Load ports, stockers and transport vehicles in our customers' chip factories must identify each wafer carrier by the glass radio tag inside it.
We need an RFID reader controller: a small box on the machine's frame that drives a separate antenna head and reports the carrier's ID to the host.

1. Volume is 2,000 a year. Aim for a unit cost under 95 euros and no more than 10,000 euros of tooling in total.
2. The maker is an electronics assembler with a small metal shop. Hand assembly, without electrical test, may take 8 minutes.
3. It mounts on a flat frame with four M4 screws, 95 mm apart across and 70 mm along. Their 7 mm heads are driven from above. Holes can be 0.5 mm out across and 3 mm out along.
4. Space is 115 mm wide, 32 mm high and 160 mm long, without mating plugs. Mass is at most 250 g.
5. At one end it takes a nine-way RS-232 D socket with 4-40 UNC locking screws, and our eight-way 3.81 mm terminal plug (IN, COM, OUT, +24 V, 0 V, earth, A, B). At the other end it takes the antenna head's BNC plug. The head's coil is 440 µH.
6. It reads 134.2 kHz half-duplex tags (ISO 11785) at up to 60 mm and writes at up to 50 mm.
7. It draws no more than 4 W from 24 V DC.
8. The case is bonded to machine earth. Signal 0 V stays at least 0.5 megohm from earth with all cables off.
9. It works from -25 to +70 °C in cleanroom air, sheds no particles, withstands wiping with isopropanol, and meets IP30.
10. Each connector withstands a 50 N push. Vehicle vibration loosens nothing.
11. On the repair bench the electronics can be reached from above with the unit working, after removing six screws at most.
12. One light shows power, another a good read.

The designer's answer:

**What the frame and the cables dictate**

The frame's screws sit 47.5 mm either side of the centre line. A 7 mm head reaches in to 44 mm, so the body has to stay inside that. I make it 82 mm wide. The 3 mm radius at the foot of each wall then ends exactly at 44 mm, where the head begins.

Cables arrive at both ends, and each connector can be pushed with 50 N. The board therefore needs a firm lengthwise hold. If it is held at both ends, though, every length error goes into the solder joints. That conflict shapes the inside of the box.

Heat is modest. At 3.5 W, over about 0.031 m² of outer surface and at 10 W/m²K, the case runs about 11 K above the air, so at 81 °C in air of 70 °C. There is no fan or vent, which suits both the cleanroom and IP30. The board runs hotter than the case, and its parts' temperatures have yet to be worked out and compared with their ratings.

**A case that opens upwards**

A case folded from 1 mm steel has about 33,600 mm² of sheet and weighs 264 g before any electronics go in, so it fails the mass limit. Folded aluminium is light enough, but it needs separate board supports and threaded inserts, and they cost assembly time. A die-casting die for a box this size would take more than the tooling budget.

Extruded aluminium gives board slots and screw ports along the whole length for nothing. A single tube would be the simplest extrusion, but its board comes out only through an end, so nobody could probe it from above while it works. I split the case into a lower and an upper shell. Both profiles are open, so neither needs a hollow die. Removing the four upper end screws frees the cover, while the lower four still hold both end plates.

The shells are 6063-T6 and 120 mm long. Floor, roof and flanges are 1.3 mm thick. The side walls are 2 mm, less the flutes, and thicken to 5 mm around the screw ports. Clear anodising leaves a hard surface with no paint to flake.

**Hiding and locating the joint**

The shells meet 12.5 mm above the frame. Each side of the cover has a tongue 1.2 mm thick and 2 mm deep, which drops into a groove 1.7 mm wide and 2.5 mm deep. That leaves 0.25 mm on each side and 0.5 mm below, so the walls seat and the tongue does not.

Each side wall has six flutes, 0.55 mm deep at 3 mm pitch. The joint runs along the bottom of one, where a small step between the shells does not show.

**Holding the board at one end only**

Screws into the floor would need holes in the face that sits on the frame. Instead the 1.6 mm board slides into 2.0 mm slots in the lower shell, which cover 2.5 mm of each edge.

Lengthwise, the two jack posts of the D plug clamp its flange to the front plate. Nothing else holds the board in that direction. At the rear, the antenna socket's neck slides in its hole with 0.2 mm of play all round, and the board stops 0.4 mm short of the plate. A nut on the socket would be stiffer, but cutting tolerances, and nearly 0.1 mm of difference in thermal growth over 95 K, would then pull on the solder. The neck and its hole both have a flat. When a bayonet plug is twisted on, the solder joints and pegs take the first load, and the flat stops the socket at about 4° of turn. That is 0.35 mm up or down at the pegs, too late to spare the joints, so their load from the twist must be calculated, and the play cut if they can't bear it.

**Earth on the case, 0 V off it**

Earth enters at the terminals and runs through the D plug's board locks, flange and posts into the front plate. Anodised plates would break this path, so the plates are 5052-H32 sheet with a conductive passivation. The end screws form their own threads and cut through the anodising in the ports, which earths both shells.

The antenna cable's screen is at 0 V. An all-metal socket touching the plate would short it to earth. I choose a BNC socket in a plastic housing. At the flat, the narrowest place, 0.73 mm of plastic and 0.2 mm of air separate the barrel from the plate. One megohm on the board, with 4.7 nF across it, ties 0 V to earth.

**Where the lights fit**

At the front, 4.65 mm is free between the terminal header and the D plug's flange, and a lamp holder is 4.7 mm wide. Both lamps go to the rear, beside the antenna socket. Their tips are flush with the plate.

**Driving the head**

The 440 µH coil needs about 3.2 nF to resonate at 134.2 kHz. I allow 2.99 nF on the board and 0.2 nF for the cable. The estimated drive is 0.10 A peak. Across the coil's 371 ohms that makes 37 V. At worst the current may reach 0.12 A, close to the reader chip's 0.13 A rating, so the data sheet must be checked before parts are ordered. A switching converter takes 24 V down to 5 V, because a linear regulator would turn 19 of every 24 V into heat.

**Making it at 2,000 a year**

The shells are extruded, sawn, milled to length, tumbled and anodised. Only the lower one needs more milling, for its four flange slots. The ports open inwards through a 1.5 mm mouth, so the die stays solid while the screw cannot escape.

Both end plates start from the same outline, in 1.21 mm sheet at the rear and 2 mm at the front, where the plate bears the push on the terminals (point 10). They are laser-cut, tumbled, brushed and passivated, and need no press tool. The board has four layers. Connectors, posts, lamps and screws are catalogue parts, and their sizes set the openings.

**Order of assembly**

1. Solder the D plug, terminal header, antenna socket and lamps to the board.
2. Put the front plate over the connectors and fix it with both jack posts.
3. Slide this group into the lower shell from the front and drive the two lower front screws.
4. Lower the upper shell and drive the two upper front screws.
5. Slip the rear plate over the socket and lamps and drive its four screws.
6. Test, and pack with the terminal plug loose.

**Check against the brief**

1. Unit cost and tooling: not costed. Two solid dies, laser-cut plates and catalogue connectors serve both aims.
2. Assembly time: to be tested. There are ten fasteners to drive.
3. Mounting: not fully met. The 5.5 x 12.5 mm slots allow 0.75 mm across and 4.25 mm along. With a hole 0.5 mm out, though, a head rides 0.04 mm up the wall's root, so the root's radius has to shrink from 3 to 2.5 mm.
4. Size: met, at 104 x 28 x 141.6 mm over posts and antenna barrel. Mass: about 204 g with the terminal plug, but without the small components on the board. Their total has to be added up and may reach 46 g.
5. Connections: met by the chosen connectors, except that the D socket's mating depth through the 2 mm front plate has to be checked (point 10).
6. Reading and writing range: to be tested. Only the tuning and the coil's drive are estimated so far, and the field at 60 and 50 mm is still to be calculated.
7. Power: to be tested against a 3.5 W budget.
8. Earth bond and isolation: to be tested on each unit. The design value is 1 megohm.
9. Temperature, cleanliness and wiping: to be tested. IP30 is met: the widest gap is 0.9 mm around the D plug, against a 2.5 mm probe.
10. Push of 50 N: to be tested, and this is the weak spot. The terminals lie 36 mm beside the D plug's centre. If the posts took that push alone, the nearer would carry 50 x 48.5 / 25 = 97 N. In 1.21 mm sheet, as at the rear, a strip of plate there, 6.8 mm wide net over a 25.4 mm span, would reach about 370 MPa, above the 195 MPa or so at which 5052-H32 yields. The surrounding plate shares the load, and the slots limit how far the board can turn, but only a test will show how much they help. The front plate is therefore 2 mm thick, which brings the same sum down to 370 x (1.21 / 2)² = 135 MPa. The posts end 1 mm beyond the D plug's 6 mm hood, 0.8 mm further out than with the thinner sheet, so it has to be checked that the cable's D socket still mates deeply enough. Vibration: to be tested. The posts have a locking patch, and the end screws engage 2.7 diameters in threads they form, or 2.4 through the 2 mm front plate.
11. Bench access: met, with four screws.
12. Lights: met, red for power and green for a good read.

design.py (build123d, millimetres) builds the pieces and their assembly, and ends with product, the parts list, where each made piece names the folder of its shop programs. Its other words: bodies: what moves as one, the first standing still; joins: how the copies of a body hold; order: each copy with the way it comes from, and how far; show: about six seconds of the product at work; beside: lies by the product; yearly: how many are made in a year; spec: the ratings, loads, sizes and flows of such a product.

FILE: design.py
"""Control unit of a 134.2 kHz carrier ID reader/writer: a board in a flanged, extruded case."""
from math import radians, tan

from build123d import *


# Case. The shells run from y = 0 to LENGTH.
WIDTH, HEIGHT, LENGTH, SPAN = 82, 28, 120, 104
SKIN = 1.3  # flanges, floor and roof
WALL = 2
CORNER_R, ROOT_R, EDGE_R = 2.5, 3, 0.4
FLUTES, FLUTE_PITCH, FLUTE_R, FLUTE_DEPTH = 6, 3, 1.1, 0.55
SLOT_L, SLOT_W, SLOT_GRID = 12.5, 5.5, (95, 70)  # for the machine's M4 screws
SCREW_GRID = (76, 21)
SEAM_Z = (HEIGHT - FLUTE_PITCH) / 2  # the shells meet at the bottom of a flute
TONGUE_W, TONGUE_H, PLAY = 1.2, 2, 0.5
RAIL_X = 36  # inner face of the screw ports and board slots
PORT_D, PORT_ANGLE, PORT_WALL = 2.2, 70, 1.6  # open ports for thread-forming M2.5 screws
FRONT_T, PLATE_T, PLATE_HOLE, PLATE_FOOT_R = 2, 1.21, 2.9, 0.5  # the front plate is thicker, to bear a push on the terminals
PLATE_LIFT = 0.4  # more than the plates' play on their screws, so that the floor alone seats
HEAD_D, HEAD_H = 4.8, 1.3
SCREW_D, SCREW_PITCH, SCREW_L = 2.5, 0.45, 8  # M2.5
OUTER_X, INNER_X = WIDTH / 2, WIDTH / 2 - WALL

# Board
BOARD_T, BOARD_SLOT, BOARD_TOP, BOARD_GAP = 1.6, 2, 7.8, 0.4
BOARD_W, BOARD_L, BOARD_Z = 2 * (INNER_X - PLAY), LENGTH - 2 * BOARD_GAP, BOARD_TOP - BOARD_T
AXIS_H, TAIL = 6.25, 3.2  # the D plug's and lamps' axes above the board's top, and all the tails below it
AXIS_Z = BOARD_TOP + AXIS_H

# Host port: IEC 60807-3, shell size E, male, with 4-40 UNC jack posts
D_X, D_INSIDE, D_R, D_SLOPE, D_SHEET, D_DEPTH = 18, (16.92, 8.36), 2.6, 80, 0.4, 6
D_FLANGE, D_GAP, DIMPLE_PITCH, DIMPLE_R = (30.8, 12.5), 0.9, 3.7, 1.5
D_PITCH, D_ROW, D_PIN = 2.77, 2.84, 1
D_TAIL, D_HOLE, D_UPPER_Y, D_BACK, LOCK_HOLE = 0.7, 1, 10.94, 12.7, 3.2
D_LOWER_Y, LOCK_Y = D_UPPER_Y - D_ROW, D_UPPER_Y - D_ROW / 2
POST_PITCH, POST_AF, POST_L, POST_HOLE = 25, 4.75, 5, 3.3
UNC_D, UNC_PITCH, UNC_L, STUD_L = 2.84, 0.635, 4, 5  # thread lengths

# Pluggable terminal block, eight ways at 3.81: IN, COM, OUT, +24 V, 0 V, earth, A, B
TERMINAL_X, WAYS, WAY_PITCH = -18, 8, 3.81
HEADER_W, HEADER_H, HEADER_DEPTH, HEADER_Y, HEADER_GAP = 31.9, 7.25, 9.2, -2.4, 0.4
CELL_W, CELL_H, CELL_DEPTH, CELL_Z = 3, 4.2, 6.8, 3
KEY_W, KEY_H, KEY_SLOPE = 2.6, 1.3, 70  # a dovetail for a coding key over each cell
WAY_PIN, WAY_HOLE, WAY_Y = 0.8, 1.2, HEADER_Y + 8
PLUG_W, PLUG_H, PLUG_DEPTH, LEDGE_H = 31.3, 11.1, 9.3, 5.2
CLAMP_Y, CLAMP_HEAD_D, CLAMP_HEAD_H, WELL_D, WELL_DEPTH = -3.5, 2.6, 1.5, 2.8, 2
CLAMP_D, CLAMP_L = 2, 4
PLUG_AT = (-26, LENGTH + 18, 0)

# Antenna socket: BNC jack to IEC 61169-8. Its plastic housing keeps the screen's 0 V off the earthed case.
# The flatted neck slides in the rear plate, so only the front plate holds the board lengthwise.
BNC_W, BNC_H, BNC_AXIS, BNC_BACK, BNC_FACE = 14.7, 14, 7, -2.2, 12.7
NECK_D, NECK_FLAT, NECK_END, NECK_PLAY, NECK_PROUD = 12.7, 11.9, 21.4, 0.2, 1.5
BARREL_D, BARREL_BORE, BARREL_DEPTH, BARREL_END = 9.65, 8.4, 8.4, 33.3
LUG_D, LUG_SPAN, LUG_SETBACK = 2, 11, 4.2  # bayonet lugs
CORE_D, CORE_L, SLEEVE_D, CONTACT_D, CONTACT_BORE = 4.7, 5, 4.2, 2.1, 1.35  # insulator and contact
CORE_END = BARREL_END - BARREL_DEPTH + CORE_L
BNC_LEAD, BNC_LEAD_HOLE, SCREEN_X = 0.6, 0.89, -2.54
PEG_D, PEG_HOLE, PEG_PITCH, PEG_Y = 1.8, 2.01, 10.16, 5.08
BNC_Y = LENGTH + PLATE_T + NECK_PROUD - NECK_END

# Lamps, in holders that stand on the board. Their tips are flush with the rear plate.
LAMP_X, LAMP_D, LAMP_L, LAMP_HOLE = (-14, -22), 3, 5.2, 3.5
LEAD_PITCH, LEAD_D, LEAD_HOLE, LEAD_L = 2.54, 0.6, 0.9, 3.81
HOLDER, HOLDER_BACK = (4.7, 7.4, 8.6), -1.2
LAMP_Y = LENGTH + PLATE_T - LAMP_L - LEAD_L

FROM_FLOOR = (Align.CENTER, Align.CENTER, Align.MIN)
BACKWARD = (Align.CENTER, Align.MIN, Align.MIN)


def row(count, pitch, middle=0):
    return [middle + (i - (count - 1) / 2) * pitch for i in range(count)]


SCREW_X, SCREW_Z = row(2, SCREW_GRID[0]), row(2, SCREW_GRID[1], HEIGHT / 2)
SCREWS = [(x, z) for z in SCREW_Z for x in SCREW_X]
FLUTE_AXES = [(OUTER_X + FLUTE_R - FLUTE_DEPTH, z) for z in row(FLUTES, FLUTE_PITCH, HEIGHT / 2)]
SLOTS = [(x, y) for x in row(2, SLOT_GRID[0]) for y in row(2, SLOT_GRID[1], LENGTH / 2)]
WAY_X, POST_X, PEG_X = row(WAYS, WAY_PITCH), row(2, POST_PITCH), row(2, PEG_PITCH)
D_UPPER_X, D_LOWER_X = row(5, D_PITCH), row(4, D_PITCH)


def port_mouth(z):
    """The V that opens a screw port to the inside, from top to bottom."""
    half = (SCREW_X[1] - RAIL_X) * tan(radians(PORT_ANGLE / 2))
    return (RAIL_X, z + half), (SCREW_X[1], z), (RAIL_X, z - half)


def corners(sketch, x_from, x_to):
    return sketch.vertices().filter_by_position(Axis.X, x_from, x_to)


def d_outline(grow):
    """The inside of the D plug's hood, grown all round; its long side is up."""
    with BuildSketch() as outline:
        width, height = D_INSIDE
        top = width - 2 * D_R + 2 * D_R / tan(radians(D_SLOPE / 2))
        Trapezoid(top, height, D_SLOPE, rotation=180)
        fillet(outline.vertices(), D_R)
        if grow:
            offset(amount=grow)
    return outline.sketch


def neck_outline(grow):
    """The antenna socket's neck, grown all round; its flat is up."""
    with BuildSketch() as outline:
        Circle(NECK_D / 2 + grow)
        with Locations((0, NECK_FLAT + grow)):
            Rectangle(NECK_D, NECK_D, mode=Mode.SUBTRACT)
    return outline.sketch


def make_lower_shell():
    groove_x, groove_z = INNER_X - TONGUE_W - PLAY, SEAM_Z - TONGUE_H - PLAY
    with BuildPart() as shell:
        with BuildSketch(Plane.XZ) as section:
            Polygon((0, 0), (SPAN / 2, 0), (SPAN / 2, SKIN), (OUTER_X, SKIN), (OUTER_X, SEAM_Z),
                    (INNER_X, SEAM_Z), (INNER_X, groove_z), (groove_x, groove_z), (groove_x, SEAM_Z),  # groove
                    (RAIL_X, SEAM_Z), (RAIL_X, BOARD_Z + BOARD_SLOT), (INNER_X, BOARD_Z + BOARD_SLOT),  # board slot
                    (INNER_X, BOARD_Z), (RAIL_X, BOARD_Z), *port_mouth(SCREW_Z[0]), (RAIL_X, SKIN), (0, SKIN), align=None)
            fillet(corners(section, OUTER_X, OUTER_X).sort_by(Axis.Y)[0], ROOT_R)
            with Locations((SCREW_X[1], SCREW_Z[0])):
                Circle(PORT_D / 2, mode=Mode.SUBTRACT)
            fillet(corners(section, RAIL_X, INNER_X) + corners(section, SPAN / 2, SPAN / 2), EDGE_R)
            with Locations(FLUTE_AXES):
                Circle(FLUTE_R, mode=Mode.SUBTRACT)
            mirror(about=Plane.YZ)
        extrude(amount=-LENGTH)
        with BuildSketch(), Locations(SLOTS):
            SlotOverall(SLOT_L, SLOT_W, rotation=90)
        extrude(amount=SKIN, mode=Mode.SUBTRACT)
    return shell.part


def make_upper_shell():
    tongue_out = INNER_X - PLAY / 2
    tongue_in, tongue_z, root_z = tongue_out - TONGUE_W, SEAM_Z - TONGUE_H, SEAM_Z + WALL
    boss_z = SCREW_Z[1] - PORT_D / 2 - PORT_WALL
    with BuildPart() as shell:
        with BuildSketch(Plane.XZ) as section:
            Polygon((0, HEIGHT), (0, HEIGHT - SKIN), (RAIL_X, HEIGHT - SKIN), *port_mouth(SCREW_Z[1]),
                    (RAIL_X, boss_z), (INNER_X, boss_z), (INNER_X, root_z),
                    (tongue_in, root_z), (tongue_in, tongue_z), (tongue_out, tongue_z), (tongue_out, SEAM_Z),  # tongue
                    (OUTER_X, SEAM_Z), (OUTER_X, HEIGHT), align=None)
            fillet(corners(section, OUTER_X, OUTER_X).sort_by(Axis.Y)[-1], CORNER_R)
            with Locations((SCREW_X[1], SCREW_Z[1])):
                Circle(PORT_D / 2, mode=Mode.SUBTRACT)
            fillet([v for v in corners(section, RAIL_X, INNER_X) if v.Y < HEIGHT - SKIN / 2], EDGE_R)
            with Locations(FLUTE_AXES):
                Circle(FLUTE_R, mode=Mode.SUBTRACT)
            mirror(about=Plane.YZ)
        extrude(amount=-LENGTH)
    return shell.part


def plate_blank():
    with BuildSketch() as blank:
        with Locations((0, PLATE_LIFT)):
            Rectangle(WIDTH, HEIGHT - PLATE_LIFT, align=(Align.CENTER, Align.MIN))
        fillet(blank.vertices().group_by(Axis.Y)[-1], CORNER_R)
        fillet(blank.vertices().group_by(Axis.Y)[0], PLATE_FOOT_R)
        with Locations(SCREWS):
            Circle(PLATE_HOLE / 2, mode=Mode.SUBTRACT)
    return blank.sketch


def make_front_plate():
    with BuildPart() as plate:
        with BuildSketch():
            add(plate_blank())
            with Locations((TERMINAL_X, BOARD_TOP + HEADER_H / 2)):
                RectangleRounded(HEADER_W + 2 * HEADER_GAP, HEADER_H + 2 * HEADER_GAP, HEADER_GAP, mode=Mode.SUBTRACT)
            with Locations((D_X, AXIS_Z)):
                add(d_outline(D_SHEET + D_GAP), mode=Mode.SUBTRACT)
                with GridLocations(POST_PITCH, 0, 2, 1):
                    Circle(POST_HOLE / 2, mode=Mode.SUBTRACT)
        extrude(amount=FRONT_T)
    return plate.part


def make_rear_plate():
    with BuildPart() as plate:
        with BuildSketch():
            add(plate_blank())
            with Locations((0, BOARD_TOP + BNC_AXIS)):
                add(neck_outline(NECK_PLAY), mode=Mode.SUBTRACT)
            with Locations([(-x, AXIS_Z) for x in LAMP_X]):  # seen from behind: the brushed face is outside
                Circle(LAMP_HOLE / 2, mode=Mode.SUBTRACT)
        extrude(amount=PLATE_T)
    return plate.part


def make_main_board():
    holes = [(WAY_HOLE, [(TERMINAL_X + x, WAY_Y) for x in WAY_X]),
             (D_HOLE, [(D_X + x, D_UPPER_Y) for x in D_UPPER_X] + [(D_X + x, D_LOWER_Y) for x in D_LOWER_X]),
             (LOCK_HOLE, [(D_X + x, LOCK_Y) for x in POST_X]),
             (BNC_LEAD_HOLE, [(0, BNC_Y), (SCREEN_X, BNC_Y)]),
             (PEG_HOLE, [(x, BNC_Y + PEG_Y) for x in PEG_X]),
             (LEAD_HOLE, [(x, LAMP_Y) for lamp in LAMP_X for x in row(2, LEAD_PITCH, lamp)])]
    with BuildPart() as board:
        with BuildSketch():
            with Locations((0, LENGTH / 2)):
                Rectangle(BOARD_W, BOARD_L)
            for d, places in holes:
                with Locations(places):
                    Circle(d / 2, mode=Mode.SUBTRACT)
        extrude(amount=BOARD_T)
    return board.part


# Bought parts. For those that are soldered, z = 0 is the top of the board.

def bent_lead(y_from, y_row, height, d):
    """A round contact that runs along y, then down through the board."""
    with BuildPart() as lead:
        with BuildLine(Plane.YZ):
            FilletPolyline((y_from, height), (y_row, height), (y_row, -TAIL), radius=d)
        with BuildSketch(Plane.XY.offset(-TAIL)), Locations((0, y_row)):
            Circle(d / 2)
        sweep()
    return lead.part


def make_d_pin(y_row, height):
    with BuildPart() as pin:
        with BuildSketch(Plane.XZ.shift_origin((0, 0, height))):
            Circle(D_PIN / 2)
        extrude(amount=D_DEPTH - 1)
        fillet(pin.edges().sort_by(Axis.Y)[0], 0.4 * D_PIN)
        add(bent_lead(0, y_row, height, D_TAIL))
    return pin.part


def make_upper_pin():
    return make_d_pin(D_UPPER_Y, AXIS_H + D_ROW / 2)


def make_lower_pin():
    return make_d_pin(D_LOWER_Y, AXIS_H - D_ROW / 2)


def make_d_shell():
    face = Plane.XZ.shift_origin((0, 0, AXIS_H))
    dimples = [(x, -D_DEPTH / 2, z) for x in row(3, DIMPLE_PITCH) for z in row(2, D_INSIDE[1] + 2 * DIMPLE_R, AXIS_H)]
    with BuildPart() as shell:
        with BuildSketch(face):
            RectangleRounded(*D_FLANGE, 1)
        extrude(amount=-D_SHEET)
        with BuildSketch(face):
            add(d_outline(D_SHEET))
        extrude(amount=D_DEPTH)
        fillet(shell.faces().sort_by(Axis.Y)[0].edges(), 0.3)
        with Locations(dimples):
            Sphere(DIMPLE_R, mode=Mode.SUBTRACT)
        with BuildPart(mode=Mode.SUBTRACT):  # the hood's inside
            with BuildSketch(face.offset(-D_SHEET)):
                add(d_outline(0))
            extrude(amount=D_DEPTH + D_SHEET)
            with Locations(dimples):
                Sphere(DIMPLE_R + 0.25, mode=Mode.SUBTRACT)
        with Locations([(x, D_SHEET, 0) for x in POST_X]):  # tapped ears with board locks
            Box(5, UNC_L, AXIS_H + 3, align=BACKWARD)
            Box(5, D_BACK - D_SHEET, 1, align=BACKWARD)
        with Locations([(x, LOCK_Y, -TAIL) for x in POST_X]):
            Cylinder(LOCK_HOLE / 2 - 0.1, TAIL, align=FROM_FLOOR)
        with BuildSketch(face), GridLocations(POST_PITCH, 0, 2, 1):
            Circle(UNC_D / 2)
        extrude(amount=-D_SHEET - UNC_L, mode=Mode.SUBTRACT)
    return shell.part


def make_d_insert():
    with BuildPart() as insert:
        with Locations((0, D_SHEET, 0)):
            Box(POST_PITCH - 5, D_BACK - D_SHEET, D_FLANGE[1] - 1, align=BACKWARD)
        with BuildSketch(Plane.XZ.shift_origin((0, 0, AXIS_H))):
            add(d_outline(0))
        extrude(amount=-D_SHEET)
        for pin, places in (make_upper_pin(), D_UPPER_X), (make_lower_pin(), D_LOWER_X):
            with Locations([(x, 0) for x in places]):
                add(pin, mode=Mode.SUBTRACT)
    return insert.part


def make_jack_post():
    with BuildPart() as post:
        with BuildSketch():
            RegularPolygon(POST_AF / 2, 6, major_radius=False, rotation=30)
        extrude(amount=POST_L)
        Cone(POST_AF / 2 + POST_L, POST_AF / 2, POST_L, align=FROM_FLOOR, mode=Mode.INTERSECT)
        with Locations((0, 0, POST_L)):
            CounterSinkHole(UNC_D / 2, UNC_D / 2 + 0.3, UNC_L)
        with Locations((0, 0, -STUD_L)):
            Cylinder(UNC_D / 2, STUD_L, align=FROM_FLOOR)
    return post.part


def make_header_pin():
    with BuildPart() as pin:
        with Locations((0, HEADER_Y + 1.5, CELL_Z - WAY_PIN / 2)):
            Box(WAY_PIN, WAY_Y - HEADER_Y - 1.5, WAY_PIN, align=BACKWARD)
        with Locations((0, WAY_Y, -TAIL)):
            Box(WAY_PIN, WAY_PIN, TAIL + CELL_Z + WAY_PIN / 2, align=FROM_FLOOR)
    return pin.part


def cells(play):
    """The header's eight cells, keyed by their round floors."""
    with BuildSketch() as sketch:
        with Locations([(x, CELL_Z) for x in WAY_X]):
            Rectangle(CELL_W - play, CELL_H - play)
        fillet(sketch.vertices().group_by(Axis.Y)[0], 1)
    return sketch.sketch


def make_terminal_header():
    mouth = Plane.XZ.offset(-HEADER_Y)
    with BuildPart() as header:
        with Locations((0, HEADER_Y, 0)):
            Box(HEADER_W, HEADER_DEPTH, HEADER_H, align=BACKWARD)
        with BuildSketch(mouth):
            add(cells(0))
            with Locations([(x, CELL_Z + (CELL_H + KEY_H) / 2) for x in WAY_X]):
                Trapezoid(KEY_W, KEY_H, KEY_SLOPE, rotation=180)
        extrude(amount=-CELL_DEPTH, mode=Mode.SUBTRACT)
        with Locations([(x, 0) for x in WAY_X]):
            add(make_header_pin(), mode=Mode.SUBTRACT)
    return header.part


def make_terminal_plug():  # drawn without its latch ridges and clamp cages
    step = 0.8
    with BuildPart() as plug:
        with BuildSketch(Plane.YZ):
            Polygon((0, 0), (0, HEADER_H), (CLAMP_Y + 1, HEADER_H), (CLAMP_Y + 1, PLUG_H), (step - PLUG_DEPTH, PLUG_H),
                    (step - PLUG_DEPTH, LEDGE_H + step), (-PLUG_DEPTH, LEDGE_H), (-PLUG_DEPTH, 0), align=None)
        extrude(amount=PLUG_W / 2, both=True)
        with Locations([(x, CLAMP_Y, 0) for x in WAY_X]):
            Cylinder(1.8, PLUG_H, align=FROM_FLOOR)
        with Locations([(x, CLAMP_Y, PLUG_H) for x in WAY_X]):
            CounterBoreHole(CLAMP_D / 2, WELL_D / 2, WELL_DEPTH, WELL_DEPTH + CLAMP_L)
        with Locations([(x, CLAMP_Y - 3.3, PLUG_H) for x in WAY_X]):  # test slots
            Box(2, 0.7, 3, mode=Mode.SUBTRACT)
        with Locations([(x, -PLUG_DEPTH, 1) for x in WAY_X]):  # wire entries
            Box(2.8, 7, 3.4, align=BACKWARD, mode=Mode.SUBTRACT)
        with BuildSketch(Plane.XZ):  # noses with their sockets
            add(cells(0.2))
            with Locations([(x, CELL_Z) for x in WAY_X]):
                Rectangle(WAY_PIN, WAY_PIN, mode=Mode.SUBTRACT)
        extrude(amount=-CELL_DEPTH)
    return plug.part


def make_clamp_screw():
    with BuildPart() as screw:
        Cylinder(CLAMP_HEAD_D / 2, CLAMP_HEAD_H, align=FROM_FLOOR)
        with Locations((0, 0, -CLAMP_L)):
            Cylinder(CLAMP_D / 2, CLAMP_L, align=FROM_FLOOR)
        with Locations((0, 0, CLAMP_HEAD_H)):
            Box(CLAMP_HEAD_D, 0.5, 1.2, mode=Mode.SUBTRACT)
    return screw.part


def socket_plane(y):
    """Square to the antenna socket's axis, facing its mouth."""
    return Plane((0, y, BNC_AXIS), x_dir=(-1, 0, 0), z_dir=(0, 1, 0))


def make_antenna_socket():
    with BuildPart() as barrel:
        with Locations(socket_plane(BNC_FACE)):
            Cylinder(BARREL_D / 2, BARREL_END - BNC_FACE, align=FROM_FLOOR)
        with Locations((0, BARREL_END - LUG_SETBACK, BNC_AXIS)):
            Cylinder(LUG_D / 2, LUG_SPAN, rotation=(0, 90, 0))
        with Locations(socket_plane(BARREL_END)):
            CounterBoreHole(SLEEVE_D / 2, BARREL_BORE / 2, BARREL_DEPTH)
        with Locations((SCREEN_X, 0, 0)):
            add(bent_lead(BNC_FACE, 0, BNC_AXIS, BNC_LEAD))
    return barrel.part


def make_socket_contact():
    with BuildPart() as contact:
        with Locations(socket_plane(BNC_FACE)):
            Cylinder(CONTACT_D / 2, CORE_END - BNC_FACE, align=FROM_FLOOR)
        with Locations(socket_plane(CORE_END)):
            Hole(CONTACT_BORE / 2, CORE_L)
        add(bent_lead(BNC_FACE, 0, BNC_AXIS, BNC_LEAD))
    return contact.part


def make_socket_peg():
    with BuildPart() as peg:
        Cylinder(PEG_D / 2, 2 * TAIL)
    return peg.part


def make_socket_housing():
    with BuildPart() as housing:
        with Locations((0, BNC_BACK, 0)):
            Box(BNC_W, BNC_FACE - BNC_BACK, BNC_H, align=BACKWARD)
        with BuildSketch(socket_plane(BNC_FACE)):
            add(neck_outline(0))
        extrude(amount=NECK_END - BNC_FACE)
        with Locations(socket_plane(NECK_END)):
            Cylinder(CORE_D / 2, CORE_END - NECK_END, align=FROM_FLOOR)
        with Locations(socket_plane(CORE_END)):
            Hole(CONTACT_D / 2, CORE_L)
        add([make_antenna_socket(), make_socket_contact()], mode=Mode.SUBTRACT)
        with Locations([(x, PEG_Y) for x in PEG_X]):
            add(make_socket_peg(), mode=Mode.SUBTRACT)
    return housing.part


def make_lamp():
    with BuildPart() as lamp:
        with Locations(Plane.ZX.shift_origin((0, 0, AXIS_H)).offset(LEAD_L)):
            Cylinder(1.9, 1, align=FROM_FLOOR)
            Cylinder(LAMP_D / 2, LAMP_L, align=FROM_FLOOR)
        fillet(lamp.edges().sort_by(Axis.Y)[-1], LAMP_D / 2 - 0.1)
        with GridLocations(LEAD_PITCH, 0, 2, 1):
            add(bent_lead(LEAD_L, 0, AXIS_H, LEAD_D))
    return lamp.part


def make_lamp_holder():
    with BuildPart() as holder:
        with Locations((0, HOLDER_BACK, 0)):
            Box(*HOLDER, align=BACKWARD)
        add(make_lamp(), mode=Mode.SUBTRACT)
    return holder.part


def make_end_screw():
    with BuildPart() as screw:
        Cylinder(HEAD_D / 2, HEAD_H, align=FROM_FLOOR)
        fillet(screw.edges().sort_by(Axis.Z)[-1], 0.4)
        with Locations((0, 0, -SCREW_L)):
            Cylinder(SCREW_D / 2, SCREW_L, align=FROM_FLOOR)
        chamfer(screw.edges().sort_by(Axis.Z)[0], 0.3)
        for plane in Plane.XZ, Plane.YZ:  # cross recess
            with BuildSketch(plane):
                Polygon((-1.6, HEAD_H), (-0.4, 0), (0.4, 0), (1.6, HEAD_H), align=None)
            extrude(amount=0.35, both=True, mode=Mode.SUBTRACT)
    return screw.part


if __name__ == "__main__":
    forward, rearward = (90, 0, 0), (90, 180, 0)
    rear = LENGTH + PLATE_T
    screw, post, clamp_screw = make_end_screw(), make_jack_post(), make_clamp_screw()
    lamp, holder, peg = make_lamp(), make_lamp_holder(), make_socket_peg()
    upper_pin, lower_pin, header_pin = make_upper_pin(), make_lower_pin(), make_header_pin()
    assembly = Compound(children=[
        Location((0, 0, 0)) * make_lower_shell(),  # Lower shell-1
        Location((0, 0, 0)) * make_upper_shell(),  # Upper shell-1
        Location((0, 0, 0), forward) * make_front_plate(),  # Front plate-1
        Location((0, LENGTH, 0), rearward) * make_rear_plate(),  # Rear plate-1
        Location((0, 0, BOARD_Z)) * make_main_board(),  # Main board-1
        Location((D_X, 0, BOARD_TOP)) * make_d_shell(),  # D plug shell-1
        Location((D_X, 0, BOARD_TOP)) * make_d_insert(),  # D plug insert-1
        *[Location((D_X + x, 0, BOARD_TOP)) * upper_pin for x in D_UPPER_X],  # Upper pin
        *[Location((D_X + x, 0, BOARD_TOP)) * lower_pin for x in D_LOWER_X],  # Lower pin
        *[Location((D_X + x, -FRONT_T, AXIS_Z), forward) * post for x in POST_X],  # Jack post
        Location((TERMINAL_X, 0, BOARD_TOP)) * make_terminal_header(),  # Terminal header-1
        *[Location((TERMINAL_X + x, 0, BOARD_TOP)) * header_pin for x in WAY_X],  # Header pin
        Location(PLUG_AT) * make_terminal_plug(),  # Terminal plug-1
        *[Location(PLUG_AT) * Location((x, CLAMP_Y, PLUG_H - WELL_DEPTH)) * clamp_screw for x in WAY_X],  # Clamp screw
        Location((0, BNC_Y, BOARD_TOP)) * make_antenna_socket(),  # Antenna socket-1
        Location((0, BNC_Y, BOARD_TOP)) * make_socket_contact(),  # Socket contact-1
        Location((0, BNC_Y, BOARD_TOP)) * make_socket_housing(),  # Socket housing-1
        *[Location((x, BNC_Y + PEG_Y, BOARD_TOP)) * peg for x in PEG_X],  # Socket peg
        Location((LAMP_X[0], LAMP_Y, BOARD_TOP)) * lamp,  # Red lamp-1
        Location((LAMP_X[0], LAMP_Y, BOARD_TOP)) * holder,  # Red holder-1
        Location((LAMP_X[1], LAMP_Y, BOARD_TOP)) * lamp,  # Green lamp-1
        Location((LAMP_X[1], LAMP_Y, BOARD_TOP)) * holder,  # Green holder-1
        *[Location((x, -FRONT_T, z), forward) * screw for x, z in SCREWS],  # End screw
        *[Location((x, rear, z), rearward) * screw for x, z in SCREWS],  # End screw
    ])


def copies(name, first, last):
    return [f"{name}-{n}" for n in range(first, last + 1)]


def thread(male, d, pitch, start, end):
    return {"male": male, "d": d, "pitch": pitch, "from": start, "to": end}


D_PLUG = "D-sub plug, 9 pins, right-angle, 4-40 ears"
HEADER = "terminal header, 8 ways at 3.81, right-angle, 8 A"
PLUG = "screw terminal plug, 8 ways at 3.81, 8 A"
BNC = "BNC jack, right-angle, for boards, in an insulating housing"
RED, GREEN = (f"{colour} LED, 3 mm, 20 mA, in a right-angle holder" for colour in ("red", "green"))
D_PINS = copies("Upper pin", 1, 5) + copies("Lower pin", 1, 4)
HEADER_PINS = copies("Header pin", 1, WAYS)
PLUG_PARTS = ["Terminal plug-1", *copies("Clamp screw", 1, WAYS)]
SOCKET_METAL = ["Antenna socket-1", "Socket contact-1", *copies("Socket peg", 1, 2)]
UP, FRONT, BACK = [0, 0, 1], [0, -1, 0], [0, 1, 0]

product = {
    "name": "Carrier ID reader/writer control unit",
    "yearly": 2000,
    "pieces": {
        # The shells are clear anodised and the plates passivated; the board's green is its solder mask
        "Lower shell": {"folder": "lower_shell", "material": "aluminium 6063-T6", "finish": "aluminium"},
        "Upper shell": {"folder": "upper_shell", "material": "aluminium 6063-T6", "finish": "aluminium"},
        "Front plate": {"folder": "front_plate", "material": "aluminium 5052-H32", "finish": "brushed aluminium"},
        "Rear plate": {"folder": "rear_plate", "material": "aluminium 5052-H32", "finish": "brushed aluminium"},
        "Main board": {"folder": "main_board", "material": "FR4", "finish": "green plastic"},
        "D plug shell": {"bought": D_PLUG, "material": "steel", "finish": "nickel", "grams": 4,
                         "threads": [thread(False, UNC_D, UNC_PITCH, [x, 0, AXIS_H], [x, D_SHEET + UNC_L, AXIS_H]) for x in POST_X]},
        "D plug insert": {"bought": D_PLUG, "material": "PBT-GF30", "finish": "black plastic", "grams": 3},
        "Upper pin": {"bought": D_PLUG, "material": "brass", "finish": "gold", "grams": 0.1},
        "Lower pin": {"bought": D_PLUG, "material": "brass", "finish": "gold", "grams": 0.09},
        "Jack post": {"bought": "D-sub jack post 4-40 UNC, 5 + 5, with locking patch", "material": "brass", "finish": "nickel", "grams": 0.9,
                      "threads": [thread(True, UNC_D, UNC_PITCH, [0, 0, 0], [0, 0, -STUD_L]),
                                  thread(False, UNC_D, UNC_PITCH, [0, 0, POST_L], [0, 0, POST_L - UNC_L])]},
        "Terminal header": {"bought": HEADER, "material": "PA6", "finish": "#3f8a4c plastic", "grams": 1.5},
        "Header pin": {"bought": HEADER, "material": "brass", "finish": "tin", "grams": 0.07},
        "Terminal plug": {"bought": PLUG, "material": "PA6", "finish": "#4c9a3f plastic", "grams": 5},
        "Clamp screw": {"bought": PLUG, "material": "steel", "finish": "nickel", "grams": 0.15},
        "Antenna socket": {"bought": BNC, "material": "zinc", "finish": "nickel", "grams": 5},
        "Socket contact": {"bought": BNC, "material": "phosphor bronze", "finish": "gold", "grams": 0.4},
        "Socket housing": {"bought": BNC, "material": "PBT-GF30", "finish": "white plastic", "grams": 4},
        "Socket peg": {"bought": BNC, "material": "brass", "finish": "tin", "grams": 0.1},
        "Red lamp": {"bought": RED, "material": "epoxy", "finish": "red plastic", "grams": 0.2},
        "Red holder": {"bought": RED, "material": "PA6", "finish": "black plastic", "grams": 0.2},
        "Green lamp": {"bought": GREEN, "material": "epoxy", "finish": "green plastic", "grams": 0.2},
        "Green holder": {"bought": GREEN, "material": "PA6", "finish": "black plastic", "grams": 0.2},
        "End screw": {"bought": "thread-forming screw M2.5x8, low pan head, cross recess", "material": "steel", "finish": "zinc steel",
                      "grams": 0.4, "threads": [thread(True, SCREW_D, -SCREW_PITCH, [0, 0, 0], [0, 0, -SCREW_L])]},
    },
    "bodies": {"case": ["Lower shell-1"]},
    "joins": [[part, "Main board-1", "solder"]
              for part in ["D plug shell-1", *D_PINS, *HEADER_PINS, *SOCKET_METAL, "Red lamp-1", "Green lamp-1"]],
    "order": [
        {"put": ["Lower shell-1"]},
        {"group": "electronics", "steps": [
            {"put": ["Main board-1"]},
            {"put": ["D plug shell-1", "D plug insert-1", *D_PINS], "from": UP, "travel": 10},
            {"put": ["Terminal header-1", *HEADER_PINS], "from": UP, "travel": 10},
            {"put": ["Socket housing-1", *SOCKET_METAL], "from": UP, "travel": 10},
            {"put": ["Red lamp-1", "Red holder-1"], "from": UP, "travel": 10},
            {"put": ["Green lamp-1", "Green holder-1"], "from": UP, "travel": 10},
            {"put": ["Front plate-1"], "from": FRONT, "travel": 15},
            {"put": copies("Jack post", 1, 2), "from": FRONT, "travel": 15}]},
        {"put": ["@electronics"], "from": FRONT, "travel": LENGTH + 20},
        {"put": copies("End screw", 1, 2), "from": FRONT, "travel": 15},
        {"put": ["Upper shell-1"], "from": UP, "travel": 25},
        {"put": copies("End screw", 3, 4), "from": FRONT, "travel": 15},
        {"put": ["Rear plate-1"], "from": BACK, "travel": 20},
        {"put": copies("End screw", 5, 8), "from": BACK, "travel": 15},
        {"put": PLUG_PARTS, "from": UP, "travel": 30},  # packed loose
    ],
    "beside": PLUG_PARTS,  # in use the installer wires the plug and latches it into the header
    # The red lamp burns steadily with the supply, and the green one lights at each good read
    "show": [{"light": True, "seconds": 2}, {"light": False, "seconds": 1}, {"light": True, "seconds": 3}],
    "spec": {
        "volts": 24, "watts": 3.5, "ip": 30, "grams": 204, "range_c": [-25, 70], "size": [SPAN, None, HEIGHT],
        "mates": [["Lower shell-1", f"holes {SLOT_GRID[0]} x {SLOT_GRID[1]}", [0, LENGTH / 2, 0], [0, 0, -1]],
                  ["D plug shell-1", "D-sub 9 male", [D_X, -D_DEPTH, AXIS_Z], FRONT],
                  *[[post, "4-40 UNC"] for post in copies("Jack post", 1, 2)],
                  ["Terminal header-1", "terminal header 8 ways 3.81", [TERMINAL_X, HEADER_Y, BOARD_TOP + CELL_Z], FRONT],
                  ["Antenna socket-1", "BNC jack", [0, BNC_Y + BARREL_END, BOARD_TOP + BNC_AXIS], BACK]],
        "loads": [{"on": "D plug shell-1", "newtons": 50, "way": BACK}, {"on": "Terminal header-1", "newtons": 50, "way": BACK},
                  {"on": "Antenna socket-1", "newtons": 50, "way": FRONT}],
    },
}
